Pump houses, food plants and farms run many small three-phase motors in places that are hosed down. The electrician there needs a wall-mounted, enclosed motor starter: one box that starts the motor straight across the line, protects it from overload and lets the operator choose Hand, Off or Auto. In Auto a remote float or pressure switch takes over, on a 120 V loop with one side earthed.

After a trip the operator resets the starter with the cover shut. Holding the reset in must never keep an overloaded motor running. Parts that wear must be renewable with screwdrivers while the box stays on the wall.

Buyers choose this product for its sealing and long service. Cost matters, but it is an upper-middle product and not the cheapest.

We make control gear. We have moulding, press, sheet-metal, machining, winding and board shops, and outside suppliers for castings, extrusions, rubber, springs, plating, painting and catalogue components.

| Need | Target or limit |
|---|---|
| Supply | 230 V, three-phase, 60 Hz |
| Motor full-load current | any from 2 to 4 A |
| Each pole | 9 A continuous (NEMA size 00) |
| Pick-up | at 85% of supply voltage |
| Overload | Class 10: trips within 10 s at six times the setting |
| Reset push | 25 N at most |
| Enclosure | Type 4X |
| Between field power terminals | 6.4 mm through air, 9.5 mm over surfaces |
| Front controls | 30.5 mm holes; selector key 4.8 mm |
| Field wires | power 14 AWG, earth 14 to 8 AWG |
| Size on the wall, with fixings and controls | 350 wide, 420 high, 250 mm deep |
| Mass | 6 kg at most |
| Cover | opens 150° or more; takes a 7 mm padlock shackle |
| Volume | 4,000 a year |

The designer's answer:

## What the hose and the motor demand

Three things shape the design: a box that sheds a hose, a switch that breaks three phases many times, and a reset that reaches through the cover without leaking or defeating the protection. The 6 kg limit rules out a heavy box.

| Choice | Taken | Alternative | Why it loses |
|---|---|---|---|
| Box | polycarbonate, 3.5 mm | steel, 1.5 mm | 0.43 m² × 1.5 mm × 7,850 kg/m³ = 5.1 kg for the shell alone; polycarbonate is 1.8 kg |
| Switching | magnetic contactor | solid-state | about 1 V × 9 A × 3 = 27 W in a sealed box, and no air gap when off |
| Overload sensing | electronic, current transformers | bimetal strips | heating goes with current squared, so 2 to 4 A needs a 4:1 range of strip travel on one dial |
| Layout | relay under contactor | all devices in a row | see below |
| Contactor and relay | our own | bought units | we could not promise spare contacts and coils for the product's life |

## A box with no leak paths

The base's room is 251 × 302 × 160 mm. A moulded tongue on its rim presses 2.4 mm into a 7.5 mm foam gasket, a 32% squeeze, and the cover then lands on the base. The four cover screws stand outside the gasket. Every insert in the base sits in a blind hole, so no fixing passes through the wall.

A glued gasket could not be renewed with a screwdriver. The ring is therefore moulded 7.5 mm wide for a 7 mm groove and pressed in dry. If the foam pushes on each wall with only 2 kPa, at a friction of 0.3, it holds with 2 × 1,140 mm × 7.5 mm × 0.002 N/mm² × 0.3 = 10 N, against its own weight of 0.1 N. The tongue presses it onto the groove's floor when the cover is shut.

Wall screws need the same care. Holes through the back would leak, and lugs hidden behind the 334 mm rim could not be reached. Four separate feet therefore screw to blind M6 inserts and put the wall holes 13 mm beyond the rim, top and bottom.

Seven 5 mm pins on the cover drop into 5.3 mm sockets. The sockets open to the front and back in turn, so the base's mould needs no slide there. The wall catches the cover at about 210°, before the hinge's own stop at 225°, which spares the pins the leverage.

## Three devices behind one cover

Contactor, relay and transformer are 82, 81 and 78 mm wide: 241 mm in a row. At the 350 mm limit the room could grow to about 284 mm. That leaves four gaps of 11 mm, with three power wires doubling back between contactor and relay. Instead the relay hangs below the contactor on one steel plate. Three straight brass links, 71 mm between screws, join them and pass through the current transformers. The control transformer, which feeds the 120 V loop, stands to the left.

## Breaking three phases

Each pole has a bridge between two fixed contacts, so the arc is broken twice, over 4 mm each time. The armature travels another 1.5 mm after touch, which loads the contact springs and allows for wear. One carrier moves all three bridges. Its slot would join the arc chambers, so fins on carrier and yoke overlap the walls between poles, and a fibre shield roofs the chambers.

At first touch the magnet must beat 8.6 N from the return springs (2 × 0.54 N/mm × 8 mm) and 9.6 N from the contact springs (3 × 1.07 N/mm × 3 mm): 18 N, besides the auxiliary contact's spring, whose force its maker must give. I estimate 33 N of pull there at 85% voltage, still to be tested. Shading rings carry the pull through the current zeros. A 0.2 mm gap in the magnet's middle leg makes the armature drop out.

Barriers between power terminals reach 2.5 mm past the ends of the metal. The shortest way round their outer ends is 11.3 mm on the supply side and 10.4 mm on the motor side. At the inner ends on the motor side, a slit of about 0.3 mm before the relay body leaves only 2 × 2.55 + 4.2 = 9.3 mm.

## Tripping, and resetting from outside

The dial runs from 1.5 to 4.5 A. On overload the relay releases a magnetically held solenoid. Its spring throws a slider 3 mm, which lifts one arm of a bronze leaf off terminal 96 and breaks the coil circuit.

The relay is powered by the motor current, so it has no supply after a trip. A mechanical reset needs none. The button crosses a 2 mm gap and drives a bar 4 mm, which presses the slider home.

To keep a held button from defeating the trip, the leaf has a second contact in series, at terminal 95. A finger on the bar meets that arm after 0.4 mm; the bar meets the tripped slider only after 1 mm. So 95 is pushed open first and stays open until the button is released.

The button has 7.5 mm of travel for a 6 mm push, so the relay ends the stroke. An O-ring with 13% squeeze seals the rod. To renew it, the electrician opens the cover and prises off the rod's clip with a screwdriver. The spring then lifts the rod 9 mm, until the lock nut meets the guide, and the button unscrews by hand. The lower edge of the ring's groove sat 9 mm down the guide, so it now lies level with the mouth; whether the ring changes easily there is to be tried.

## Materials and tools at 4,000 a year

| Pieces | Material | Process | What it asks |
|---|---|---|---|
| Base, cover, wall feet, button, dial, dial cover | PC V0 | injection moulding | draft, even walls; control holes milled |
| Contact base, magnet housing, coil cover, carrier | BMC | compression moulding | thick, simple walls; screws, no snaps |
| Yoke, bobbin, relay housings, slider, reset bar, pad, bezel | PBT-GF30 V0 | injection moulding | cored sections |
| Fixed contacts, bridges, links, terminals | brass C260 | progressive die | one strip thickness per piece; collars drawn for threads |
| Trip leaf | phosphor bronze | blanked, arms set | 0.4 mm strip |
| Magnet, armature | electrical steel M400-50A | stamped, stacked, ground | 20 mm stack |
| Shading rings | copper ETP | blanked, staked | dovetail slots |
| Back panel; mounting plate | aluminium 5052-H32; steel DC01, zinc plated | laser | flat, with clinch nuts |
| Reset rod; ground lug | stainless 303; aluminium 6061-T6, tinned | turned; sawn extrusion | grooves; one section |
| Gasket | foam | moulded | one endless ring |
| Arc shield; magnet cushion | vulcanised fibre; silicone | steel-rule die | flat sheet |

BMC forms the arc chambers because it does not melt. The yoke above them is PBT, so its wear under arcs is to be tested. Selector, transformer with fuse block, auxiliary contact, solenoid, current transformers, contact rivets and fasteners are bought.

## Building it from the wall outward

1. Screw the contact base to its plate. Add carrier, springs, bridges, yoke, fixed contacts, shield and armature.
2. Close it with the magnet housing, then add coil, magnet and coil cover.
3. Build the relay on its base.
4. Screw the contactor's plate to the panel. Screw the relay on through the plate and clamp its links. Add transformer and earth lug, then screw the panel into the base.
5. Fit gasket and controls to the cover, drop it on the hinge and push on the clip.
6. Wire, fit fuses and bag the wall feet.

## Check against the brief

| Target | Verdict |
|---|---|
| 230 V, three-phase, 60 Hz | to be tested |
| Motors of 2 to 4 A | to be tested: the dial's scale runs from 1.5 to 4.5 A, but the trip circuit that it sets must be designed first |
| 9 A per pole | temperature rise to be tested; the smallest section is the 3 mm rivet shank, 9 / 7.1 = 1.3 A/mm², against 9 / 2.1 = 4.3 A/mm² in the 14 AWG wire |
| Pick-up at 85% | to be tested |
| Class 10 | to be tested; estimate 7.4 s, but the board's trip circuit isn't in the model yet and must be designed first |
| Reset 25 N | to be tested: springs 9.3 + 3.7 + 2 = 15 N, about 18 N with leaf and seal; the bar lies at least 18 mm off the rod's axis, and the guide friction from that must be added |
| Held reset cannot run the motor | met by the series contact |
| Type 4X | to be tested |
| Terminal spacing | met through air; short over surfaces on the motor side, about 9.3 mm against 9.5 mm: the barriers must run into slots in the relay body |
| Control holes | met: 30.5 mm, selector notch 4.8 mm |
| Field wires | met: M4 clamp plates; 6.5 mm earth hole |
| Size | met: 317 wide, 380 high, 226 mm deep |
| Mass | met by estimate: 5.4 kg |
| Cover | met: about 210°; eye 8.3 mm at its narrowest |
| Renewable parts | met for coil and contacts: with the coil's wires off, two screws free it and four more open the contacts; to be tried for the reset's O-ring, which the lock nut lets only just out of the guide, and for the gasket, which is prised out and a new one pressed in without glue |
| Hand, Off, Auto | met: a three-position switch closes one contact at each side, and Auto's leads to the remote switch; the loop's X1 side is wired to earth |
| Volume and cost | processes chosen for 4,000 a year; not costed |
| Long service | not shown: contact life is to be tested, and the polycarbonate tried in the buyers' alkaline cleaners, which can crack it; if it cracks, the box needs another resin |

The gasket's width has to be proved by trial before release: after a long time shut the foam may cling to the tongue, and the ring must still stay in its groove when the cover opens. The hose test must be run on a ring fitted this way.

Weak spots still open:

- The contactor is size 00, but the dial ends at 4.5 A. A larger motor within the contactor's rating needs another relay.
- The 50 VA transformer must supply about 160 VA while the magnet closes. Its voltage dip belongs in the pick-up test; if the pull falls short, a larger transformer is needed.
- Cover screws are up to 320 mm apart, so the flange may bow between them under the hose. The bow must be worked out from the foam's force. The free edge has loops for two latches, but no latches are drawn; they must be added if the flange bows too far.
- The reset pad must be set to a gauge; only 1.5 mm of button travel is spare.
- Conduit entries are cut on site, so their sealing depends on the installer; the leaflet must call for Type 4X hubs.
- Making our own contactor and relay costs many tools for 4,000 a year.

design.py (build123d, millimetres) builds the pieces and their assembly, and ends with product, the parts list, where each made piece names the folder of its shop programs. Its other words: bodies: what moves as one, the first standing still; joins: how the copies of a body hold; joints: a tree, each at 0 in the pose drawn; stops: copies that meet at the end of a range; followers: pushed along until they touch; springs: their two ends; order: each copy with the way it comes from, and how far; show: about six seconds of the product at work; stands: false if it is held, hung or bolted down; mounted: what a wall, door or bench holds; bends: pressed aside as the other moves; yearly: how many are made in a year; spec: the ratings, loads, sizes and flows of such a product; harnesses: wires and cables with their ends, holds and runs, cut to length. Part 1 of 3:

FILE: design.py
from math import copysign, radians, tan

from build123d import *

# Pieces are drawn with x to the right, y up and z out of the wall.

CUT = Mode.SUBTRACT
CENTRE = [(0, 0)]
DRAFT, GUIDE_DRAFT = 1, 0.5


def corners(x, y):
    return [(-x, y), (x, y), (x, -y), (-x, -y)]


# Enclosure
WIDTH, HEIGHT, CORNER_R, RIM = 284, 334, 7, 164
ROOM_W, ROOM_H, ROOM_R = 251, 302, 17
WALL, FLOOR, FLANGE, SKIRT = 3.5, 4, 4, 14
TONGUE_IN, TONGUE_OUT, TONGUE_H = 8.5, 11, 4.4  # outward from the room
LIP_IN, GROOVE_IN, GROOVE_OUT, GROOVE_DEPTH, GASKET_T = 3.8, 6.3, 13.3, 9.5, 7.5  # the tongue squeezes the foam by 32%
GASKET_GRIP = 0.25  # the free foam is wider than its groove by this much at each side, and holds without glue
COVER_EDGE, COVER_TOP, DOME_OUT, DOME_SLOPE = 13, 31, 7.5, 45
COVER_SCREWS, SCREW_WEB, SCREW_SEAT, SCREW_TRAVEL = corners(135, 160), 6, 10, 10
T_SLOT_X, T_SLOT_Y, T_SLOT_DEPTH = 104, 129, 115
HINGE_X, HINGE_DROP, OPEN = -150, 5, 203
SWING = 225  # the wall catches the cover's edge at 210, so that the hinge's own stop takes no leverage
HINGE_Z = RIM - HINGE_DROP
KNUCKLES, KNUCKLE_PITCH, KNUCKLE_W = 7, 44, 13
HINGE_YS = [(k - (KNUCKLES - 1) / 2) * KNUCKLE_PITCH for k in range(KNUCKLES)]
SOCKET_D, SOCKET_WINDOW, PIN_D, PIN_L = 5.3, 3, 5, 10  # pins on the cover
KEEPER_L = KNUCKLE_W + 3  # the lowest pin runs through and takes a clip
EYE_X, EYE_D, LATCH_YS, LATCH_W = 149.5, 8.5, (-70, 70), 22
WALL_SCREWS = corners(85, 130)  # M6 inserts in the back
WALL_FOOT_W, WALL_FOOT_H, WALL_FOOT_WEB, WALL_FOOT_REACH = 20, 9, 4, 50  # bagged; the wall holes lie outside the rim
BAG_FILM, KIT_XS = 0.2, [(k - 1.5) * (WALL_FOOT_W + 1) for k in range(4)]
PANEL_W, PANEL_H, PANEL_T, PANEL_Z = 225, 273, 2, 16
PANEL_SCREWS = corners(104.8, 130.2)
CLINCH_HOLE = 5.4  # M4 clinch nuts behind panel and mounting plate
LABEL_T = 0.1
COVER_LABEL, COVER_LABEL_AT = (84, 32), (-67, 118)
WALL_LABEL, WALL_LABEL_AT = (52, 44), (122, -26)

# Places on the panel, the left wall and the cover
CONTACTOR_AT, RELAY_DROP, TRANSFORMER_AT, LUG_AT = (42, 29), 83, (-72, 65), (-53, -75)
PANEL_TIES = [(-18, 98), (-18, 22), (-46, -22), (-100, -22), (-18, -41)]
WALL_TIES = [(132, 28), (132, 8), (66, -22)]
DOOR_TIES = [(-80, 19), (-80, -1), (-80, -62)]
SELECTOR_AT, RESET_AT = (-35, -47), (59, -47)
CONTROL_HOLE, NOTCH_W, NOTCH_TOP = 30.5, 4.8, 17.75  # IEC 60947-5-1 D30
BARREL_D, BARREL_PITCH, SEAL_T = 30, 1.5, 1.2
LEGEND_W, LEGEND_H, LEGEND_T, LEGEND_RISE = 54, 67, 1.5, 12
LUG_W, LUG_H, LUG_TANG, LUG_REACH = 13, 14, 3, 15
LUG_WIRE_D, LUG_WIRE_Z, LUG_SCREW_L, DOG_L = 6.5, 6.5, 10, 3  # for 14 to 6 AWG; the thread ends in the wire hole
LUG_PROFILE = [(5, 0), (5, LUG_TANG), (-9, LUG_TANG), (-9, LUG_H), (-21, LUG_H), (-21, 0)]

# Reset operator, from the cover's outer face
RESET_GAP, BAR_STROKE = 2, 4
RESET_STROKE = RESET_GAP + BAR_STROKE
BUTTON_STROKE = RESET_STROKE + 1.5  # the relay ends the push, not the bezel
BEZEL_TOP, BEZEL_SHOULDER, BEZEL_FLOOR, BEZEL_END, GUIDE_END = 14, 4, -12.5, -15, -40
BUTTON_TOP, BUTTON_UNDER, GUIDE_D = 15, 12.5, 8.1
ROD_D, ROD_PITCH, ROD_SHOULDER, ROD_PLAIN, ROD_TOP, ROD_END = 8, 1.25, -2.5, -44, 11.5, -68
ROD_THREAD, CLIP_GROOVE_D, CLIP_GROOVE_W = 6, 6, 0.8
O_RING_Z, O_GROOVE_D, O_GROOVE_W = -19, 5.5, 2  # EPDM, 60 Shore, silicone grease, squeezed by 13%
PAD_D, PAD_HUB = 60, 22  # set to a gauge and locked; any gap up to 3.5 latches the relay

# Contactor, from the panel's face
PLATE_T, PLATE_TOP, PLATE_END, FOOT_Z = 2.5, 59, -123, 6.5
FRAME_W, FRAME_H, BASE_TOP, HOUSING_TOP, FRONT_Z = 82, 69, 38, 96, 106
POLE_PITCH = 19
POLES = [(k * POLE_PITCH, 0) for k in (-1, 0, 1)]
BARRIERS, BARRIER_REACH = [(s * POLE_PITCH / 2, 0) for s in (-1, 1)], 2.5  # past the power terminals' ends, for creepage
EAR_X, EAR_TOP = 34.5, 50.5
EARS, FEET = [(EAR_X, 44), (-EAR_X, -44)], [(-EAR_X, 41), (EAR_X, -41)]
PLATE_SCREWS = [(-EAR_X, s * 53.5) for s in (1, -1)]
FRONT_SCREWS, FRONT_SEAT = [(-EAR_X, 14), (EAR_X, 14)], 102
SEAT_Z, STRAP_T, STRAP_W, STRAP_FROM, STRAP_TO = 28, 2, 12, 7.5, 47
TIP_Y, FIXING_Y, TERMINAL_Y, TIP_D, TIP_T = 11, 26, 42, 6, 1
CONTACT_GAP, OVERTRAVEL, BRASS_T = 4, 1.5, 1.5
COLLAR_H = {3: 0.4, 4: 0.5}  # under each terminal's thread, by its size: as high as the hole's metal gives
STROKE = CONTACT_GAP + OVERTRAVEL
STRAP_TOP = SEAT_Z + STRAP_T
CARRIER_L, CARRIER_W, CARRIER_Z, SPRING_SEAT = 74, 12, 6, 9
CARRIER_TOP = SEAT_Z - 2 * TIP_T - CONTACT_GAP
BRIDGE_Z, YOKE_TOP = CARRIER_TOP - STRAP_T, CARRIER_TOP + 3.5
FIN_X, FIN_T, FIN_W, SHIELD_T = 11.3, 2, 21, 1  # fins overlap the walls between the poles; a shield roofs the arc chambers
FINS = [(-FIN_X, 0), (FIN_X, 0)]
RETURNS, RETURN_SEAT = [(-28.5, 0), (28.5, 0)], 44
STACK, CORE_L, CORE_BACK, MID_LEG, END_LEG = 20, 58, 8, 14, 8
STACK_ROOM = STACK + 1  # takes a stack with one sheet too many
CHEEK_X, CHEEK_T = 12, 3.5
ARMATURE_Z, POLE_Z, MAGNET_TOP = 44.5, 71, 100
CROSS_PIN_Z = ARMATURE_Z + CORE_BACK / 2
SHADED, RING_BAR, RING_SLOT = 4.2, 1.8, 2.5
DECK_UNDER, DECK_Z, COIL_WINDOW = 56, 59, 10.5
CUSHION, CUSHION_T, CUSHION_FITTED = (18, 4), 2.5, 2
BOBBIN_W, BOBBIN_H, BOBBIN_FLANGE, BOBBIN_TOP = 48, 41.2, 2, MAGNET_TOP - CORE_BACK
COIL_W, COIL_H, COIL_LOW, COIL_HIGH = 41, 35, DECK_Z + BOBBIN_FLANGE, BOBBIN_TOP - BOBBIN_FLANGE
COIL_SCREW_X, COIL_SCREW_Y, COIL_PAD_Z, TAG_Y, TAG_W, TAG_L, TAG_LEG = 19.5, -28, 94.4, -20, 8, 12, 12
COIL_SCREWS = [(-COIL_SCREW_X, COIL_SCREW_Y), (COIL_SCREW_X, COIL_SCREW_Y)]
COIL_NOTCHES = [(x, -FRAME_H / 2) for x, _ in COIL_SCREWS]
INDICATOR_AT, AUX_X, AUX_SCREWS = (-35, 0), -32.3, [(38.5, 76), (45.5, 63)]

# Overload relay, from the panel's face
RELAY_W, RELAY_H, RELAY_WALL, RELAY_UNDER, RELAY_DECK, LID_UNDER, LID_TOP = 81, 50, 2.5, 77, 80, 89, 91
RELAY_FEET = [(EAR_X, 29.5), (-EAR_X, -34), (EAR_X, -34)]
LOAD_Y, LINK_W, LINK_END = -30, 8, 5
LINK_SPAN = RELAY_DROP - TERMINAL_Y - LOAD_Y
BOARD_W, BOARD_H, BOARD_T, BOARD_Z, BOARD_SCREWS, BOARD_SEAT = 72, 42, 1.6, 42, corners(31, 15), 39
BOARD_TOP = BOARD_Z + BOARD_T
SOLENOID_AT, DIAL_AT, FLAG_AT = (-6, -13.5), (20.5, 11), (5.5, 16)
SENSORS, SENSOR_L = [(x, -3) for x, _ in POLES], 16
TRIP_STROKE, SLIDER_T = 3, 3
SLIDER_TOP = RELAY_UNDER - TRIP_STROKE
DIAL_SWING, DIAL_LUG, TICKS = 105, 15, 13  # the scale, 1.5 to 4.5 A in steps of 0.25; a lug stops the dial at its ends
# The leaf joins 95 to 96 through two contacts in series. The slider lifts the trip arm off 96. The reset bar pushes the
# stop arm off 95 before the slider is home, so the motor cannot run while reset is held: the relay is trip-free.
TRIP_XS, TRIP_SCREW_Y, TRIP_PLATE_END = (-28.5, -10), 3, 7.5
STOP_AT, TRIP_AT = (TRIP_XS[0], -12), (TRIP_XS[1], -6.5)
TRIP_TIP_D, LEAF_TIP_D, TRIP_TIP_T, TIP_LAND = 4, 3, 0.8, 3
LEAF_T, LEAF_W, LEAF_X, LEAF_ROOT, LEAF_BEND, LEAF_R = 0.4, 3.5, 18, 18, 2, 1
LEAF_KEY, LEAF_SCREW, LEAF_PEG = [(LEAF_X + x, (STOP_AT[1] + TRIP_AT[1]) / 2) for x in (-0.6, 3, LEAF_ROOT - 3)]
LEAF_SLOT = TRIP_AT[1] - STOP_AT[1] - LEAF_W
LIFTER_AT, FINGER_AT, FINGER_D = (-18, TRIP_AT[1]), (-35, -11.5), 2.8
ARMS = [  # tip, end, bend as it sits, and so much further when free: 0.5 N on each tip; they open by 1.5 and 2.5 mm
    (TRIP_AT, LIFTER_AT[0] - 1.5, -LEAF_BEND, 4), (STOP_AT, FINGER_AT[0] - 1.5, LEAF_BEND, 9)]
LEAF_SLOPE = tan(radians(LEAF_BEND))
LEAF_Z = RELAY_DECK + 2 * TRIP_TIP_T + (LEAF_X - TRIP_AT[0]) * LEAF_SLOPE
STOP_Z = LEAF_Z + LEAF_T + 2 * TRIP_TIP_T + (LEAF_X - STOP_AT[0]) * LEAF_SLOPE
LIFTER_TOP = LEAF_Z - (LEAF_X - LIFTER_AT[0]) * LEAF_SLOPE - 0.5
FINGER_END = LEAF_Z + LEAF_T + (LEAF_X - FINGER_AT[0]) * LEAF_SLOPE + 0.4
RISER_Y = -5.5  # terminal 95 steps up here, over the stop arm
STEMS, STEM_D, STEM_END, PUSHER_AT, BAR_TOP = [(13.5, -17.7), (-18.5, -17.7)], 4.15, 65, (SOLENOID_AT[0], -16.5), 102
SHOULDER_D = 5  # on the first stem; the clip is pushed up to it
BAR_UNDER = LID_TOP + BAR_STROKE + 1  # the plunger seats before the bar meets the lid
LID_SCREW, LID_SEAT, LID_BOSS, ADD_ON_AT = (-28.5, -19.5), 82, (32, 5), (-19, 15)
FLAP_Y, FLAP_Z, FLAP_FROM, FLAP_TO, FLAP_LUG, FLAP_OPEN = 22, 93.7, -0.5, 36, 3.5, 95
FLAP_PIN_D, FLAP_UNDER = 2, 94  # the coiled pins, 2.15 across when free, spring against lugs and cover: a friction hinge
PAD_FACE = PANEL_Z + BAR_TOP + RESET_GAP - RIM - COVER_TOP

# Control transformer, and the selector's contact blocks
TRANSFORMER_SCREWS, BRACKET_Z, CLIP_Z, FUSE_Z = corners(34, 34), 77, 88, 97
FUSE_D, FUSE_L, CAP_L = 10.3, 38.1, 9.5  # UL 248-4 class CC, without the rejection tip
FUSE_YS, FUSE_SCREW_X, CLIP_PEG_X = (20, 1, -18), 29, 20
PRIMARY_AT, SECONDARY_AT, WAY_PITCH, WAY_Z, WAY_TOP, EARTH_TAB = (-2.5, 52), (1, -52), 7.6, 80, 91, (19.5, 47, 72)
FUSE_BLOCK_SCREW = (0, -8.5)
BLOCK_SCREWS, BLOCK_Z = corners(10, 17), -40


# ---------------------------------------------------------------- Features

def drafted(sketch, z0, z1, at=CENTRE, draft=DRAFT, mode=Mode.ADD):
    """Extrudes a sketch from z0 to z1, narrowing by the draft, at each place."""
    solid = Solid.extrude(sketch.face(), (0, 0, z1 - z0))
    if draft:
        sides = solid.faces().sort_by(Axis.Z)[1:-1]
        solid = solid.draft(sides, Plane.XY if z1 > z0 else Plane.YX, draft)
    with Locations(*at):
        add(Pos(0, 0, z0) * solid, mode=mode)


def slab(w, h, z0, z1, at=CENTRE, r=0, draft=DRAFT, mode=Mode.ADD):
    with BuildSketch() as plan:
        RectangleRounded(w, h, r) if r else Rectangle(w, h)
    drafted(plan.sketch, z0, z1, at, draft, mode)


def pocket(w, h, z0, z1, at=CENTRE, r=0, draft=DRAFT):
    slab(w, h, z0, z1, at, r, draft, CUT)


def post(d, z0, z1, at=CENTRE, draft=DRAFT, mode=Mode.ADD):
    with BuildSketch() as plan:
        Circle(d / 2)
    drafted(plan.sketch, z0, z1, at, draft, mode)


def bore(d, z0, z1, at=CENTRE, draft=0):
    post(d, z0, z1, at, draft, CUT)


def tapped_collar(m, thickness, at):
    post(m + thickness, 0, -COLLAR_H[m], [at], draft=0)
    bore(m, -COLLAR_H[m], thickness, [at])


def outline(points, r=0):
    """A polygon, anticlockwise, with round corners."""
    with BuildSketch() as plan:
        Polygon(*points, align=None)
        if r:
            fillet(plan.vertices(), r)
    return plan.sketch


def room(out):
    """The outline of the box's room, moved outward."""
    with BuildSketch() as plan:
        RectangleRounded(ROOM_W + 2 * out, ROOM_H + 2 * out, ROOM_R + out)
    return plan.sketch


def top_edges(part):
    return part.faces().sort_by(Axis.Z)[-1].outer_wire().edges()


def shifted(points, by):
    return [(x + by[0], y + by[1]) for x, y in points]


# ---------------------------------------------------------------- Enclosure

def knuckle(profile):
    """A hinge knuckle along y, drafted both ways from the hinge's axis."""
    with BuildPart() as part:
        slab(40, KNUCKLE_W, 0, 20)
        slab(40, KNUCKLE_W, 0, -20)
        extrude(Plane.XZ * profile, KNUCKLE_W, both=True, mode=Mode.INTERSECT)
    return part.part


def padlock_eye():
    with BuildSketch() as plan:
        Polygon((-9, -15), (28, 0), (-9, 15), align=None)
        fillet(plan.vertices().sort_by(Axis.X)[-1], 11)
    return plan.sketch


def make_base():
    t_slots = [Pos(x, y) * Rot(0, 0, 0 if y > 0 else 180) for x, y in corners(T_SLOT_X, ROOM_H / 2)]
    t_slots += [Pos(x, y) * Rot(0, 0, 90 if x < 0 else -90) for x, y in corners(ROOM_W / 2, T_SLOT_Y)]
    with BuildSketch() as profile:
        Polygon((-7, -HINGE_DROP), (9, -HINGE_DROP), (9, HINGE_DROP), (-7, HINGE_DROP), align=None)
        fillet(profile.vertices().group_by(Axis.X)[0], 4.5)
    with BuildPart() as socket:
        add(knuckle(profile.sketch))
        Cylinder(SOCKET_D / 2, KNUCKLE_W, rotation=(90, 0, 0), mode=CUT)
        # The socket opens to front and back in turn, so that it needs no slide
        pocket(SOCKET_D, SOCKET_WINDOW, 0, HINGE_DROP, [(0, (KNUCKLE_W - SOCKET_WINDOW) / 2)], draft=0)
        pocket(SOCKET_D, KNUCKLE_W - SOCKET_WINDOW, 0, -HINGE_DROP, [(0, -SOCKET_WINDOW / 2)], draft=0)
        pocket(3.2, 8, -HINGE_DROP, 2, [(6, 0)])
    with BuildPart() as part:
        drafted(room(WALL), RIM, 0)
        fillet(part.edges().group_by(Axis.Z)[0], 6)
        slab(28, 21, RIM, RIM - T_SLOT_DEPTH - WALL, t_slots, r=4)
        with BuildPart():  # flange with its skirt
            slab(WIDTH, HEIGHT, HINGE_Z, RIM, r=CORNER_R)
            slab(WIDTH, HEIGHT, HINGE_Z, RIM - SKIRT, r=CORNER_R)
            pocket(WIDTH - 6, HEIGHT - 6, RIM - SKIRT, RIM - FLANGE, r=CORNER_R - 3)
        post(12, RIM - FLANGE, RIM - SKIRT, COVER_SCREWS)
        drafted(room(TONGUE_OUT), RIM, RIM + TONGUE_H)
        drafted(room(TONGUE_IN), RIM + TONGUE_H, RIM, mode=CUT)
        with BuildPart(mode=CUT) as inside:
            drafted(room(0), RIM, FLOOR)
            fillet(inside.edges().group_by(Axis.Z)[0], 2.5)
        pocket(9, 10, RIM, RIM - T_SLOT_DEPTH, t_slots, draft=GUIDE_DRAFT)
        pocket(21, 4.5, RIM, RIM - T_SLOT_DEPTH, [t * Pos(0, 4.25) for t in t_slots], draft=GUIDE_DRAFT)
        # Hinge, padlock eye and latch loops
        with Locations(*[(HINGE_X, y - KNUCKLE_W / 2, HINGE_Z) for y in HINGE_YS]):
            add(socket.part)
        drafted(padlock_eye(), HINGE_Z, RIM, [(EYE_X, 0)])
        bore(EYE_D, RIM, HINGE_Z, [(EYE_X, 0)], DRAFT)
        loops = [(WIDTH / 2 + 0.8, y) for y in LATCH_YS]
        slab(8, LATCH_W, HINGE_Z, RIM, shifted(loops, (0.7, 0)), r=2)
        for side in (-9, 9):
            pocket(3.6, 14, HINGE_Z + side, HINGE_Z, loops)
        # Blind seats for the inserts
        bore(6, RIM, RIM - 10, COVER_SCREWS)
        post(12, FLOOR, PANEL_Z - PANEL_T, PANEL_SCREWS)
        bore(6, PANEL_Z - PANEL_T, FLOOR, PANEL_SCREWS)
        post(14, FLOOR, 12.5, WALL_SCREWS)
        bore(7, 0, 9.5, WALL_SCREWS)
    return part.part


def keyed_hole(z0, z1, at=(0, 0)):
    bore(CONTROL_HOLE, z0, z1, [at])
    pocket(NOTCH_W, 10, z0, z1, shifted([at], (0, NOTCH_TOP - 5)), r=1.5, draft=0)


def make_cover(machined=True):
    with BuildSketch() as profile:  # its nose meets the base's skirt at the end of the swing
        Circle(7.5)
        Polygon((7.5, 0), (8, HINGE_DROP), (9, HINGE_DROP), (9, 14), (-2.2, 9.3), (-5.8, 4.7), align=None)
    with BuildPart() as hinge:
        add(knuckle(profile.sketch))
        pocket(10, 8, 14, -2, [(1, 0)], r=1)
    with BuildPart() as part:
        slab(WIDTH, HEIGHT, 0, COVER_EDGE, r=CORNER_R)
        fillet(top_edges(part), 1.2)
        drafted(room(DOME_OUT), COVER_EDGE, COVER_TOP, draft=DOME_SLOPE)
        fillet(top_edges(part), 10)
        drafted(room(GROOVE_OUT), 0, GROOVE_DEPTH, mode=CUT)
        drafted(room(GROOVE_IN), GROOVE_DEPTH, 0)
        drafted(room(LIP_IN), 0, COVER_EDGE - 1, mode=CUT)
        with BuildPart(mode=CUT) as inside:
            drafted(room(LIP_IN - 0.4), COVER_EDGE - 1, COVER_TOP - WALL, draft=DOME_SLOPE)
            fillet(top_edges(inside), 10 - WALL)
        # Corner wells for the captive screws
        with BuildSketch(mode=Mode.PRIVATE) as wells:
            with Locations(*COVER_SCREWS):
                Rectangle(25, 25)
            RectangleRounded(WIDTH - 4, HEIGHT - 4, CORNER_R - 2, mode=Mode.INTERSECT)
            add(room(GROOVE_OUT + 1.8), mode=CUT)
        for well in wells.faces():
            drafted(well, 0, GROOVE_DEPTH, mode=CUT)
        post(12.5, GROOVE_DEPTH, 0, COVER_SCREWS)  # lands on the base
        bore(5.8, 0, SCREW_WEB, COVER_SCREWS, DRAFT)
        bore(4.2, SCREW_WEB, SCREW_SEAT, COVER_SCREWS)
        bore(10.2, COVER_EDGE, SCREW_SEAT, COVER_SCREWS, DRAFT)
        with Locations(*[(HINGE_X, y + KNUCKLE_W / 2, -HINGE_DROP) for y in HINGE_YS]):
            add(hinge.part)
        for k, y in enumerate(HINGE_YS):
            add(Pos(HINGE_X, y + 1, -HINGE_DROP) * Rot(90, 0, 0) * make_pin(PIN_D, 1 + (PIN_L if k else KEEPER_L)))
        drafted(padlock_eye(), 0, FLANGE, [(EYE_X, 0)])
        bore(EYE_D, FLANGE, 0, [(EYE_X, 0)], DRAFT)
        slab(7.5, LATCH_W, 0, FLANGE, [(WIDTH / 2 + 1.5, y) for y in LATCH_YS], r=1.5)
        if machined:
            bore(5, SCREW_WEB, SCREW_SEAT, COVER_SCREWS)  # M5; keeps the screws captive and carries no clamp load
            bore(CONTROL_HOLE, COVER_TOP, COVER_TOP - WALL, [RESET_AT])
            keyed_hole(COVER_TOP, COVER_TOP - WALL, SELECTOR_AT)
    return part.part


def make_gasket():
    with BuildPart() as part:
        drafted(room(GROOVE_OUT + GASKET_GRIP), GROOVE_DEPTH - GASKET_T, GROOVE_DEPTH)
        drafted(room(GROOVE_IN - GASKET_GRIP), GROOVE_DEPTH, 0, mode=CUT)
    return part.part


STARTER_SCREWS = [*PLATE_SCREWS, *shifted(RELAY_FEET, (0, -RELAY_DROP))]
PANEL_NUTS = [*shifted(STARTER_SCREWS, CONTACTOR_AT), *shifted(TRANSFORMER_SCREWS, TRANSFORMER_AT), LUG_AT]


def make_back_panel():
    with BuildPart() as part:
        slab(PANEL_W, PANEL_H, -PANEL_T, 0, r=3, draft=0)
        bore(5.5, -PANEL_T, 0, PANEL_SCREWS)
        bore(CLINCH_HOLE, -PANEL_T, 0, PANEL_NUTS)
        bore(10, -PANEL_T, 0, shifted(FEET, CONTACTOR_AT))
    return part.part


def make_ground_lug():
    with BuildPart() as part:
        with BuildSketch(Plane.YZ):
            Polygon(*LUG_PROFILE, align=None)
        extrude(amount=LUG_W / 2, both=True)
        bore(4.5, 0, LUG_TANG)
        with Locations((0, -LUG_REACH, LUG_WIRE_Z)):
            Cylinder(LUG_WIRE_D / 2, 12, rotation=(90, 0, 0), mode=CUT)
        bore(6, LUG_WIRE_Z, LUG_H, [(0, -LUG_REACH)])
    return part.part


def make_wall_foot():
    """Screwed to an insert from behind, with the head sunk; the wall's screw is then driven from the front."""
    with BuildPart() as part:
        slab(WALL_FOOT_W, WALL_FOOT_REACH + WALL_FOOT_W, 0, WALL_FOOT_H, [(0, WALL_FOOT_REACH / 2)], r=5)
        pocket(WALL_FOOT_W - 6, WALL_FOOT_W - 6, 0, WALL_FOOT_H - WALL_FOOT_WEB, r=2)
        pocket(WALL_FOOT_W - 6, WALL_FOOT_REACH - 3, WALL_FOOT_H, WALL_FOOT_WEB, [(0, WALL_FOOT_REACH / 2 + 8.5)], r=2)
        bore(6.6, 0, WALL_FOOT_H, [(0, 0), (0, WALL_FOOT_REACH)])
    return part.part


def make_label(w, h):
    with BuildPart() as part:
        slab(w, h, 0, LABEL_T, r=1.5, draft=0)
    return part.part


def make_legend_plate():
    with BuildPart() as part:
        slab(LEGEND_W, LEGEND_H, 0, LEGEND_T, [(0, LEGEND_RISE)], r=1, draft=0)
        keyed_hole(0, LEGEND_T)
    return part.part


# ---------------------------------------------------------------- Reset operator

def make_reset_bezel(reamed=True):
    with BuildPart() as part:
        post(35, SEAL_T, BEZEL_TOP)
        fillet(top_edges(part), 0.8)
        post(BARREL_D, SEAL_T, BEZEL_END, draft=0)  # M30 x 1.5
        post(13.5, BEZEL_END, GUIDE_END)
        bore(30.9, BEZEL_TOP, BEZEL_SHOULDER, draft=DRAFT)
        bore(24, BEZEL_SHOULDER, BEZEL_FLOOR, draft=DRAFT)
        post(13, BEZEL_FLOOR, BEZEL_FLOOR + 1.5)  # spring spigot
        bore(ROD_D - 0.3, GUIDE_END, 0, draft=GUIDE_DRAFT)
        bore(9.3, BEZEL_FLOOR + 1.5, BEZEL_FLOOR - 1, draft=15)  # leads the O-ring in
        if reamed:
            bore(GUIDE_D, GUIDE_END, 0)
    return part.part


def make_reset_button():
    skirt = BEZEL_SHOULDER + BUTTON_STROKE
    with BuildPart() as part:
        post(30, skirt, BUTTON_TOP)
        fillet(top_edges(part), 1.5)
        bore(26, skirt, BUTTON_UNDER, draft=DRAFT)
        post(12.5, BUTTON_UNDER, ROD_SHOULDER)
        bore(ROD_THREAD, ROD_SHOULDER, BUTTON_UNDER)
    return part.part


ROD_GROOVES = [  # lower edge, width, diameter: thread relief, O-ring, clip
    (ROD_SHOULDER, 2, 4.6), (O_RING_Z - O_GROOVE_W / 2, O_GROOVE_W, O_GROOVE_D),
    (GUIDE_END - CLIP_GROOVE_W, CLIP_GROOVE_W, CLIP_GROOVE_D)]
ROD_CHAMFER = 0.7


def make_reset_rod():
    with BuildPart() as part:
        post(ROD_D, ROD_END, ROD_SHOULDER, draft=0)
        post(ROD_THREAD, ROD_SHOULDER, ROD_TOP, draft=0)
        rims = part.edges().sort_by(Axis.Z)
        chamfer([rims[0], rims[-1]], ROD_CHAMFER)
        with BuildSketch(Plane.XZ):
            for z, width, d in ROD_GROOVES:
                with Locations((d / 2, z)):
                    Rectangle(ROD_D, width, align=Align.MIN)
        revolve(mode=CUT)
    return part.part


def make_reset_pad():
    with BuildPart() as part:
        post(PAD_D, 0, 3)
        post(2 * ROD_D, 3, PAD_HUB)
        slab(PAD_D - 4, 2, 3, 8, [Rot(0, 0, a) for a in (0, 60, 120)])
        bore(ROD_D, PAD_HUB, 3)
    return part.part


# ---------------------------------------------------------------- Contactor

def at_poles(y):
    return [(x, side * y) for side in (1, -1) for x, _ in POLES]


def make_mounting_plate():
    with BuildPart() as part:
        slab(FRAME_W, PLATE_TOP - PLATE_END, 0, PLATE_T, [(0, (PLATE_TOP + PLATE_END) / 2)], r=4, draft=0)
        pocket(56, 20, 0, PLATE_T, [(0, PLATE_END)], r=3, draft=0)
        pocket(80, 16, 0, PLATE_T, [(12, PLATE_TOP)], r=3, draft=0)
        bore(4.5, 0, PLATE_T, STARTER_SCREWS)
        bore(CLINCH_HOLE, 0, PLATE_T, FEET)
    return part.part


def ears(points, z0, z1, hole=4.8, depth=None):
    """Screw ears that run back into the frame."""
    slab(14, 22, z0, z1, [(x - copysign(1, x), y - copysign(6, y)) for x, y in points], r=3, draft=GUIDE_DRAFT)
    bore(hole, z1, z1 - depth if depth else z0, points, DRAFT)


def make_contact_base():
    with BuildPart() as part:
        slab(FRAME_W, FRAME_H, PLATE_T, BASE_TOP, r=2.5, draft=GUIDE_DRAFT)
        slab(3 * POLE_PITCH, 2 * STRAP_TO + 2, PLATE_T, BASE_TOP, r=1.5, draft=GUIDE_DRAFT)
        slab(6, 2 * (STRAP_TO + BARRIER_REACH), PLATE_T, BASE_TOP, BARRIERS, draft=GUIDE_DRAFT)
        ears(EARS, PLATE_T, BASE_TOP, hole=3.8, depth=14)
        ears(FEET, PLATE_T, FOOT_Z)
        pocket(STRAP_W + 0.7, 110, BASE_TOP, SEAT_Z, POLES)  # contact seats
        pocket(14, 38, BASE_TOP, CARRIER_Z, POLES, r=2)  # arc chambers
        pocket(CARRIER_L + 1, CARRIER_W + 0.8, BASE_TOP, CARRIER_Z, draft=GUIDE_DRAFT)
        pocket(FIN_T + 1.4, FIN_W + 1.4, BASE_TOP, CARRIER_Z, FINS, draft=GUIDE_DRAFT)
        bore(2.6, SEAT_Z, SEAT_Z - 9, at_poles(FIXING_Y), DRAFT)
        bore(6.6, SEAT_Z, SEAT_Z - 7, at_poles(TERMINAL_Y), DRAFT)
        pocket(9, 21, BASE_TOP, CARRIER_Z, corners(33.3, 20.5), r=2)  # coring
        pocket(14, 23, PLATE_T, SEAT_Z - 11, at_poles(33.5), r=2)
        bore(7, PLATE_T, BASE_TOP - 17, EARS, DRAFT)
    return part.part


def make_fixed_contact():
    with BuildPart() as part:
        slab(STRAP_W, STRAP_TO - STRAP_FROM, 0, STRAP_T, [(0, (STRAP_TO + STRAP_FROM) / 2)], r=1.5, draft=0)
        bore(TIP_D / 2, 0, STRAP_T, [(0, TIP_Y)])
        bore(3.2, 0, STRAP_T, [(0, FIXING_Y)])
        tapped_collar(4, STRAP_T, (0, TERMINAL_Y))
    return part.part


def quartered(points):
    """An outline from its upper right quarter."""
    upper = points + [(-x, y) for x, y in reversed(points)]
    return upper + [(-x, -y) for x, y in upper]


SHIELD_OUTLINE = quartered([(23.8, 4.7), (37.7, 4.7), (37.7, 31.2)])
SHIELD_WINDOW = quartered([(14.4, 6.2), (13, 6.2), (13, 11.2), (9.6, 11.2), (9.6, 2.7)])


def make_arc_shield():
    with BuildPart() as part:
        extrude(outline(SHIELD_OUTLINE, 2), SHIELD_T)
        extrude(outline(SHIELD_WINDOW, 0.5), SHIELD_T, mode=CUT)
    return part.part


BRIDGE_HALF = [(4.5, -15), (4.5, -6.3), (3, -6.3), (3, 6.3), (4.5, 6.3), (4.5, 15)]
BRIDGE_OUTLINE, BRIDGE_R = BRIDGE_HALF + [(-x, -y) for x, y in BRIDGE_HALF], 0.7


def make_bridge():
    with BuildPart() as part:
        extrude(outline(BRIDGE_OUTLINE, BRIDGE_R), STRAP_T)
        bore(TIP_D / 2, 0, STRAP_T, [(0, -TIP_Y), (0, TIP_Y)])
    return part.part


def make_carrier():
    with BuildPart() as part:
        slab(CARRIER_L, CARRIER_W, CARRIER_Z, CARRIER_TOP, r=1, draft=GUIDE_DRAFT)
        slab(FIN_T, FIN_W, CARRIER_Z, CARRIER_TOP, FINS, draft=GUIDE_DRAFT)
        pocket(6.6, 20, CARRIER_TOP, BRIDGE_Z - OVERTRAVEL - 1, POLES)
        bore(7.2, CARRIER_TOP, SPRING_SEAT, POLES, DRAFT)
        pocket(6, 6, CARRIER_TOP, SPRING_SEAT, [(-POLE_PITCH / 2, 0), (POLE_PITCH / 2, 0)], r=1)
        bore(2.6, CARRIER_TOP, CARRIER_TOP - 9, RETURNS, DRAFT)
    return part.part


def make_yoke(drilled=True):
    with BuildPart() as part:
        slab(CARRIER_L, CARRIER_W, CARRIER_TOP, YOKE_TOP, r=1)
        slab(CHEEK_T, 11, YOKE_TOP, CROSS_PIN_Z + 4.5, [(-CHEEK_X, 0), (CHEEK_X, 0)], draft=GUIDE_DRAFT)
        slab(FIN_T, FIN_W, CARRIER_TOP, BASE_TOP + SHIELD_T + 2, FINS, draft=GUIDE_DRAFT)
        slab(STACK + 2, 4, YOKE_TOP, ARMATURE_Z, draft=GUIDE_DRAFT)
        bore(3.2, CARRIER_TOP, YOKE_TOP, RETURNS)
        if drilled:
            with Locations((0, 0, CROSS_PIN_Z)):
                Cylinder(1.5, 2 * STACK, rotation=(0, 90, 0), mode=CUT)
    return part.part


def e_core(height):
    """An E lamination with its back on y = 0."""
    window = (CORE_L - MID_LEG) / 2 - END_LEG
    with BuildSketch() as sheet:
        Rectangle(CORE_L, height, align=(Align.CENTER, Align.MIN))
        with Locations(*[(s * (MID_LEG + window) / 2, CORE_BACK) for s in (-1, 1)]):
            Rectangle(window, height, align=(Align.CENTER, Align.MIN), mode=CUT)
    return sheet.sketch


def make_armature(stock=0):
    with BuildPart() as part:
        with BuildSketch(Plane.YZ):
            add(e_core(POLE_Z - STROKE - ARMATURE_Z + stock))
            with Locations((0, CORE_BACK / 2)):
                Circle(1.5, mode=CUT)
        extrude(amount=STACK / 2, both=True)
    return part.part


def dovetail(height):
    """The slot that a shading ring is staked in, with its floor on y = 0."""
    with BuildSketch() as slot:
        Trapezoid(RING_BAR + 0.6, height, 85, align=(Align.CENTER, Align.MIN))
    return slot.sketch


def make_magnet(stock=0):
    height = MAGNET_TOP - POLE_Z
    with BuildPart() as part:
        with BuildSketch(Plane.YZ):
            add(e_core(height + stock))
            with Locations(*[(s * (CORE_L / 2 - SHADED - RING_BAR / 2), height - RING_SLOT) for s in (-1, 1)]):
                add(dovetail(RING_SLOT + stock), mode=CUT)
            with Locations((0, height)):  # the middle leg keeps a gap of 0.2, so that the armature drops out
                Rectangle(MID_LEG, 0.4, mode=CUT)
        extrude(amount=STACK / 2, both=True)
    return part.part


def make_magnet_cushion():
    """Pressed into the coil cover, it holds magnet and bobbin down."""
    with BuildPart() as part:
        slab(*CUSHION, 0, CUSHION_T, r=1, draft=0)
    return part.part


def make_shading_ring(staked=True):
    with BuildPart() as part:
        slab(STACK_ROOM + 2 * RING_BAR, SHADED + 2 * RING_BAR, 0, BRASS_T, r=1.5, draft=0)
        pocket(STACK_ROOM, SHADED, 0, BRASS_T, r=0.5, draft=0)
        if staked:
            bar = -(SHADED + RING_BAR) / 2
            pocket(STACK, RING_BAR, 0, BRASS_T, [(0, bar)], draft=0)
            extrude(Plane.YZ * Pos(bar, 0) * dovetail(1.2), STACK / 2, both=True)
    return part.part


def coil_eye():
    x, y = STACK / 2 + 2, MID_LEG / 2 + 1.8
    return outline([(x, -y), (x, y), (0, y + 0.2), (-x, y), (-x, -y), (0, -y - 0.2)], 1.5)


def winding_room():
    """Between the bobbin's flanges, drafted for the mould's slides."""
    with BuildPart() as part:
        with BuildSketch(Plane.XZ):
            Polygon((0, COIL_LOW), (60, COIL_LOW - 0.6), (60, COIL_HIGH + 0.6), (0, COIL_HIGH), align=None)
            mirror(about=Plane.YZ)
        extrude(amount=70, both=True)
        drafted(coil_eye(), DECK_Z, BOBBIN_TOP, draft=0, mode=CUT)
    return part.part


def make_bobbin():
    with BuildPart() as part:
        slab(BOBBIN_W, BOBBIN_H, DECK_Z, BOBBIN_TOP, r=2, draft=0)
        slab(12, 19, COIL_HIGH, BOBBIN_TOP, shifted(COIL_SCREWS, (0, 4)), r=1, draft=0)
        add(winding_room(), mode=CUT)
        for z in (DECK_Z, BOBBIN_TOP):
            pocket(STACK_ROOM, MID_LEG + 0.7, z, (DECK_Z + BOBBIN_TOP) / 2, draft=GUIDE_DRAFT)
        slab(TAG_W, 8, BOBBIN_TOP, COIL_PAD_Z, COIL_SCREWS)
        bore(4.9, COIL_HIGH, COIL_PAD_Z, COIL_SCREWS)
        pocket(TAG_W + 0.1, BRASS_T, COIL_HIGH, BOBBIN_TOP, [(x, TAG_Y - BRASS_T / 2) for x, _ in COIL_SCREWS], draft=0)
    return part.part


def make_coil():  # the room that its turns fill
    with BuildPart() as part:
        slab(COIL_W, COIL_H, COIL_LOW, COIL_HIGH, r=10, draft=0)
        slab(2, 7, COIL_HIGH - 6, COIL_HIGH - 3, [(s * 16.5, TAG_Y + 3.5) for s in (-1, 1)], draft=0)  # sleeved ends, wrapped on the terminals
        drafted(coil_eye(), DECK_Z, BOBBIN_TOP, draft=0, mode=CUT)
    return part.part


def make_coil_terminal(staked=True):
    """Its leg is staked under the bobbin's flange, 3 mm clear of the turns, and takes one end of the winding."""
    flange = COIL_HIGH - COIL_PAD_Z + 0.15
    with BuildPart() as part:
        with BuildSketch(Plane.YZ) as side:
            Polygon((0, BRASS_T), (-TAG_L, BRASS_T), (-TAG_L, 0), (-BRASS_T, 0),
                    (-BRASS_T, BRASS_T - TAG_LEG), (0, BRASS_T - TAG_LEG), align=None)
            fillet(side.vertices().sort_by_distance((0, BRASS_T))[0], 2 * BRASS_T)
            fillet(side.vertices().sort_by_distance((-BRASS_T, 0))[0], BRASS_T)
        extrude(amount=TAG_W / 2, both=True)
        tapped_collar(3, BRASS_T, (0, COIL_SCREW_Y - TAG_Y))
        if staked:
            slab(TAG_W + 1, BRASS_T, flange, flange - 0.6, [(0, -BRASS_T / 2)], draft=0)
            pocket(1, 2 * BRASS_T, flange - 0.6, flange - 1.2, [(s * TAG_W / 2, -BRASS_T / 2) for s in (-1, 1)], draft=0)
    return part.part


def make_magnet_housing():
    with BuildPart() as part:
        slab(FRAME_W, FRAME_H, BASE_TOP, HOUSING_TOP, r=2.5, draft=GUIDE_DRAFT)
        ears(EARS, BASE_TOP, EAR_TOP)
        pocket(FRAME_W - 6, FRAME_H - 6, BASE_TOP, DECK_UNDER, r=1, draft=GUIDE_DRAFT)
        pocket(FRAME_W - 6, FRAME_H - 6, HOUSING_TOP, DECK_Z, r=1, draft=GUIDE_DRAFT)
        slab(BOBBIN_W + 5, BOBBIN_H + 5, DECK_Z, DECK_Z + 2)  # bobbin nest
        pocket(BOBBIN_W + 0.4, BOBBIN_H + 0.4, DECK_Z + 2, DECK_Z)
        pocket(STACK_ROOM, CORE_L + 0.7, DECK_Z + 2, DECK_UNDER)  # armature guide
        pocket(STACK + 9, CARRIER_W, DECK_Z, DECK_UNDER)
        slab(3, 6, DECK_UNDER, BASE_TOP + SHIELD_T + 0.1, corners(POLE_PITCH, FRAME_H / 2 - 5), draft=GUIDE_DRAFT)  # hold the arc shield down
        post(8.6, DECK_UNDER, RETURN_SEAT, RETURNS)
        post(6, RETURN_SEAT, RETURN_SEAT - 3, RETURNS)
        post(9.5, DECK_Z, HOUSING_TOP, FRONT_SCREWS, GUIDE_DRAFT)
        bore(3.8, HOUSING_TOP, HOUSING_TOP - 13, FRONT_SCREWS, DRAFT)
        pocket(14, 10, HOUSING_TOP, COIL_HIGH, COIL_NOTCHES)  # backs the coil terminals against the screwdriver
        pocket(11.8, 12, HOUSING_TOP, DECK_Z, [(AUX_X, FRAME_H / 2)], draft=GUIDE_DRAFT)
        pocket(3.8, 8.8, DECK_Z, DECK_UNDER, [INDICATOR_AT])
    return part.part


def make_coil_cover():
    with BuildPart() as part:
        slab(FRAME_W, FRAME_H, HOUSING_TOP, FRONT_Z, r=2.5)
        fillet(top_edges(part), 0.8)
        pocket(12, 2 * COIL_WINDOW, FRONT_Z, HOUSING_TOP, COIL_NOTCHES, r=1)  # their edges trap the coil terminals
        pocket(49, 44, FRONT_Z, FRONT_Z - 3, [(0, -FRAME_H / 2)], r=1)
        pocket(16, 12, FRONT_Z, FRONT_SEAT, [(x + copysign(2.5, x), y) for x, y in FRONT_SCREWS], r=1.5)
        bore(4.8, FRONT_SEAT, HOUSING_TOP, FRONT_SCREWS, DRAFT)
        pocket(STACK_ROOM, CORE_L + 0.5, HOUSING_TOP, MAGNET_TOP + 0.5)
        for along, across in ((-0.3, -0.3), (-7, 2)):  # grips the cushion's ends, and lets its middle bulge
            pocket(CUSHION[0] + along, CUSHION[1] + across, MAGNET_TOP, MAGNET_TOP + CUSHION_FITTED, r=1)
        pocket(13, 40, HOUSING_TOP, MAGNET_TOP, [(-COIL_SCREW_X, 10), (COIL_SCREW_X, 10)], r=2)
        pocket(4, 9, FRONT_Z, HOUSING_TOP, [INDICATOR_AT])
        pocket(9, 3, FRONT_Z, HOUSING_TOP, [(AUX_X, -30), (-AUX_X, -30)])
    return part.part


RATING_OUTLINE = [(-27.5, -11), (38.5, -11), (38.5, 5), (27.5, 5), (27.5, 21), (39, 21),
                  (39, 31.5), (-39, 31.5), (-39, 21), (-27.5, 21)]


def make_rating_label():
    with BuildPart() as part:
        extrude(outline(RATING_OUTLINE, 1.5), LABEL_T)
    return part.part


# ---------------------------------------------------------------- Overload relay

def make_relay_base():
    with BuildPart() as part:
        slab(RELAY_W, RELAY_H, PLATE_T, STRAP_TOP, r=2.5, draft=GUIDE_DRAFT)
        slab(3 * POLE_PITCH, 13, PLATE_T, BASE_TOP, [(0, LOAD_Y + 1)], draft=GUIDE_DRAFT)
        slab(4, 2 * BARRIER_REACH, PLATE_T, BASE_TOP, shifted(BARRIERS, (0, LOAD_Y - LINK_END)), draft=GUIDE_DRAFT)
        pocket(RELAY_W, RELAY_H + 0.8, BASE_TOP, STRAP_TOP)
        pocket(15, 20, BASE_TOP, STRAP_TOP, shifted(POLES, (0, LOAD_Y)))  # leaves the barriers
        pocket(14, 7.5, STRAP_TOP, PLATE_T + RELAY_WALL, shifted(POLES, (0, LOAD_Y + 0.8)), r=1, draft=GUIDE_DRAFT)
        pocket(6.8, 8, STRAP_TOP, STRAP_TOP - 2.5, shifted(POLES, (0, LOAD_Y - 4)))  # lets the links' collars in
        ears(RELAY_FEET, PLATE_T, FOOT_Z)
        pocket(RELAY_W - 2 * RELAY_WALL, RELAY_H - 2 * RELAY_WALL, STRAP_TOP, PLATE_T + RELAY_WALL, r=1, draft=GUIDE_DRAFT)
        post(9.6, PLATE_T, BOARD_Z, BOARD_SCREWS, GUIDE_DRAFT)
        slab(3, 10, PLATE_T, BOARD_Z, [PUSHER_AT], draft=GUIDE_DRAFT)  # under the solenoid: takes the reset's push off the board
        slab(2, 4, PLATE_T, STRAP_TOP, [(PUSHER_AT[0], RELAY_WALL - RELAY_H / 2)], draft=GUIDE_DRAFT)
        bore(6.6, PLATE_T, BOARD_SEAT, BOARD_SCREWS, GUIDE_DRAFT)
        bore(3.2, BOARD_SEAT, BOARD_Z, BOARD_SCREWS)
    return part.part


LINK_HALF = [(STRAP_W / 2, -LINK_END), (STRAP_W / 2, 2.5), (LINK_W / 2, 4.5), (LINK_W / 2, LINK_SPAN + LINK_END)]
LINK_OUTLINE, LINK_R = LINK_HALF + [(-x, y) for x, y in reversed(LINK_HALF)], 1.5


def make_load_link():
    with BuildPart() as part:
        extrude(outline(LINK_OUTLINE, LINK_R), STRAP_T)
        tapped_collar(4, STRAP_T, (0, 0))
        bore(4.3, 0, STRAP_T, [(0, LINK_SPAN)])
    return part.part


def make_relay_board():
    with BuildPart() as part:
        slab(BOARD_W, BOARD_H, 0, BOARD_T, draft=0)
        bore(3.2, 0, BOARD_T, BOARD_SCREWS)
        pocket(1.8, 1.1, 0, BOARD_T, shifted([(0, -4.8), (0, 4.8)], DIAL_AT), r=0.5, draft=0)  # potentiometer's lugs
    return part.part


TRIP_PLATE_L = TRIP_PLATE_END - TRIP_AT[1] + TIP_LAND
TRIP_PLATE_Y = TRIP_PLATE_END - TRIP_PLATE_L / 2


def make_relay_body():
    with BuildPart() as part:
        slab(RELAY_W, RELAY_H, STRAP_TOP, RELAY_DECK, r=2.5, draft=GUIDE_DRAFT)
        slab(5, 3, STRAP_TOP, RELAY_DECK, [(-RELAY_W / 2, y) for y in (-21, 21)], draft=GUIDE_DRAFT)  # side rails
        pocket(RELAY_W - 2 * RELAY_WALL, RELAY_H - 2 * RELAY_WALL, STRAP_TOP, RELAY_UNDER, r=1, draft=GUIDE_DRAFT)
        pocket(LINK_W + 0.5, 60, STRAP_TOP, STRAP_TOP + STRAP_T, POLES, draft=0)
        post(6.4, RELAY_UNDER, BOARD_TOP, BOARD_SCREWS, GUIDE_DRAFT)
        bore(2.6, BOARD_TOP, BOARD_TOP + 11, BOARD_SCREWS, DRAFT)
        post(5.5, RELAY_UNDER, RELAY_UNDER - 4, [LID_SCREW])
        bore(1.7, RELAY_DECK, RELAY_DECK - 5.5, [LID_SCREW])
        slab(6, 8, RELAY_DECK, RELAY_DECK + 2, [ADD_ON_AT], r=0.6)
        bore(2.5, RELAY_DECK + 2, RELAY_DECK - 1, [ADD_ON_AT])
        pocket(TAG_W + 0.2, TRIP_PLATE_L + 0.2, RELAY_DECK, RELAY_DECK - BRASS_T, [(x, TRIP_PLATE_Y) for x in TRIP_XS], draft=0)
        bore(TRIP_TIP_D, RELAY_DECK, RELAY_DECK - BRASS_T - 0.6, [TRIP_AT], DRAFT)  # clears the rivet's tail
        slab(TAG_W - 1, 1.4, RELAY_UNDER, STOP_Z, [(STOP_AT[0], RISER_Y - 2 * BRASS_T - 0.4)], draft=GUIDE_DRAFT)  # carries the step of 95
        slab(6, 9, RELAY_DECK, LEAF_Z, [LEAF_SCREW], r=0.6)  # the leaf's seat; a key between its arms and a peg in its tail aim it
        slab(2, LEAF_SLOT, RELAY_DECK, LEAF_Z + 1.5, [LEAF_KEY], r=0.3, draft=GUIDE_DRAFT)
        post(5.5, RELAY_UNDER, RELAY_UNDER - 3, [LEAF_SCREW])
        bore(1.7, LEAF_Z, LEAF_Z - 7, [LEAF_SCREW])
        post(3.5, RELAY_DECK, LEAF_Z, [LEAF_PEG])
        post(2.35, LEAF_Z, LEAF_Z + 1.5, [LEAF_PEG])
        slab(8, 10, RELAY_UNDER, STEM_END, shifted(STEMS, (0, -1)), r=2, draft=GUIDE_DRAFT)  # guides of the reset bar
        bore(STEM_D + 0.1, RELAY_DECK, STEM_END, STEMS, GUIDE_DRAFT)
        for d, places in ((5, [(x, TRIP_SCREW_Y) for x in TRIP_XS] + [PUSHER_AT]), (4.2, [LIFTER_AT]), (10, [DIAL_AT]), (3.2, [LID_BOSS])):
            bore(d, RELAY_UNDER, RELAY_DECK, places)
        pocket(8.8, 3.8, RELAY_UNDER, RELAY_DECK, [FLAG_AT], draft=0)
    return part.part


FLAP_LUGS = [(FLAP_FROM - FLAP_LUG / 2, FLAP_Y), (FLAP_TO + FLAP_LUG / 2, FLAP_Y)]


def sector(r, half):
    """Spans the angle to each side of -y."""
    with BuildSketch() as plan:
        with BuildLine():
            arc = CenterArc((0, 0), r, -90 - half, 2 * half)
            Polyline(arc @ 1, (0, 0), arc @ 0)
        make_face()
    return plan.sketch


def make_relay_lid():
    with BuildPart() as part:
        for inset, top, mode in ((0, LID_TOP, Mode.ADD), (2, LID_UNDER, CUT)):
            x, y, step_x, step_y = 40 - inset, 24.7 - inset, inset - 4.5, -2 - inset
            drafted(outline([(-x, -y), (x, -y), (x, y), (step_x, y), (step_x, step_y), (-x, step_y)], 0.8), RELAY_DECK, top, mode=mode)
        post(8, LID_UNDER, RELAY_DECK, [LID_SCREW])
        bore(4.9, LID_TOP, LID_SEAT, [LID_SCREW], DRAFT)
        bore(2.4, RELAY_DECK, LID_SEAT, [LID_SCREW])
        post(6.4, LID_UNDER, RELAY_DECK, [LID_BOSS])
        bore(2.5, RELAY_DECK, LID_UNDER, [LID_BOSS], DRAFT)
        for d, at in ((10, DIAL_AT), (SHOULDER_D + 0.3, STEMS[0]), (STEM_D + 0.3, STEMS[1]), (5, PUSHER_AT), (FINGER_D + 0.8, FINGER_AT)):
            bore(d, LID_UNDER, LID_TOP, [at])
        drafted(sector(7, DIAL_SWING + DIAL_LUG), LID_UNDER, LID_TOP, [DIAL_AT], draft=0, mode=CUT)
        pocket(8.8, 3.8, LID_UNDER, LID_TOP, [FLAG_AT], draft=0)
        pocket(4, 6, LID_UNDER, LID_TOP, shifted([FLAG_AT], (-2.4, -3.5)), draft=0)  # slot for the trip test
        ticks = [Pos(*DIAL_AT) * Rot(0, 0, DIAL_SWING * (2 * k / (TICKS - 1) - 1)) * Pos(0, -9.5) for k in range(TICKS)]
        pocket(0.6, 2, LID_TOP, LID_TOP - 0.3, ticks, draft=0)
        slab(FLAP_LUG, 4.6, LID_TOP, FLAP_Z + 2.3, FLAP_LUGS, r=0.5)
        with Locations(*[(x, y, FLAP_Z) for x, y in FLAP_LUGS]):
            Cylinder(FLAP_PIN_D / 2, FLAP_LUG, rotation=(0, 90, 0), mode=CUT)
    return part.part


def make_dial_cover():
    top = FLAP_Z + 2.5
    with BuildPart() as part:
        with BuildSketch(Plane.YZ.offset(FLAP_FROM + 0.2)) as barrel:  # its square corner stops the cover, open
            with Locations((FLAP_Y, FLAP_Z)):
                Rectangle(5, 5)
            fillet(barrel.vertices().group_by(Axis.Y)[0], 2.4)
        extrude(amount=FLAP_TO - FLAP_FROM - 0.4)
        for inset, z0, z1, mode in ((0, FLAP_Z, top, Mode.ADD), (0, FLAP_Z, LID_TOP, Mode.ADD), (1.3, LID_TOP, FLAP_UNDER, CUT)):
            left, right, step_x = inset - 4, 39.5 - inset, 19 + inset
            plan = [(left, inset - 10), (step_x, inset - 10), (step_x, inset - 23), (right, inset - 23), (right, 18 + inset), (left, 18 + inset)]
            drafted(outline(plan, 1), z0, z1, mode=mode)
        slab(FLAP_TO - FLAP_FROM - 0.4, 3, FLAP_UNDER, top, [((FLAP_TO + FLAP_FROM) / 2, FLAP_Y - 3.5)], draft=0)
        pocket(1.2, 6, top, top - 0.8, [(10.5, FLAP_Y), (25.5, FLAP_Y)])  # seams across the barrel
        with Locations((FLAP_FROM, FLAP_Y, FLAP_Z), (FLAP_TO, FLAP_Y, FLAP_Z)):
            Cylinder(FLAP_PIN_D / 2, 10, rotation=(0, 90, 0), mode=CUT)
    return part.part

def d_shaft(d):
    """The potentiometer's 6 mm shaft with its flat."""
    with BuildSketch() as plan:
        Circle(d / 2)
        with Locations((0, d / 2)):
            Rectangle(d, 3, mode=CUT)
    return plan.sketch


def make_dial():
    under, top = LID_TOP + 0.3, FLAP_UNDER - 0.5
    with BuildPart() as part:
        post(16, under, top)
        post(9.2, under, 74, draft=GUIDE_DRAFT)
        drafted(sector(6.6, DIAL_LUG), under, LID_UNDER, draft=0)
        drafted(d_shaft(5.94), 74, 79, draft=0, mode=CUT)
        drafted(d_shaft(5.4), 79, under - 0.5, mode=CUT)
        post(1, 79, 74.5, [(0, 1.8)], draft=0)  # crush rib on the flat
        pocket(1.1, 7, top, top - 1.2, [Rot(0, 0, 0), Rot(0, 0, 90)])
        drafted(outline([(0, -7.3), (1.6, -4.5), (-1.6, -4.5)]), top, top - 0.5, draft=0, mode=CUT)
    return part.part


def test_notch():
    """Leaves a ledge on the flag: a screwdriver under it lifts the slider off its magnet."""
    with BuildPart() as part:
        slab(8, 7, SLIDER_TOP - SLIDER_T, LID_UNDER - 0.5, shifted([FLAG_AT], (-4, 0)))
    return part.part
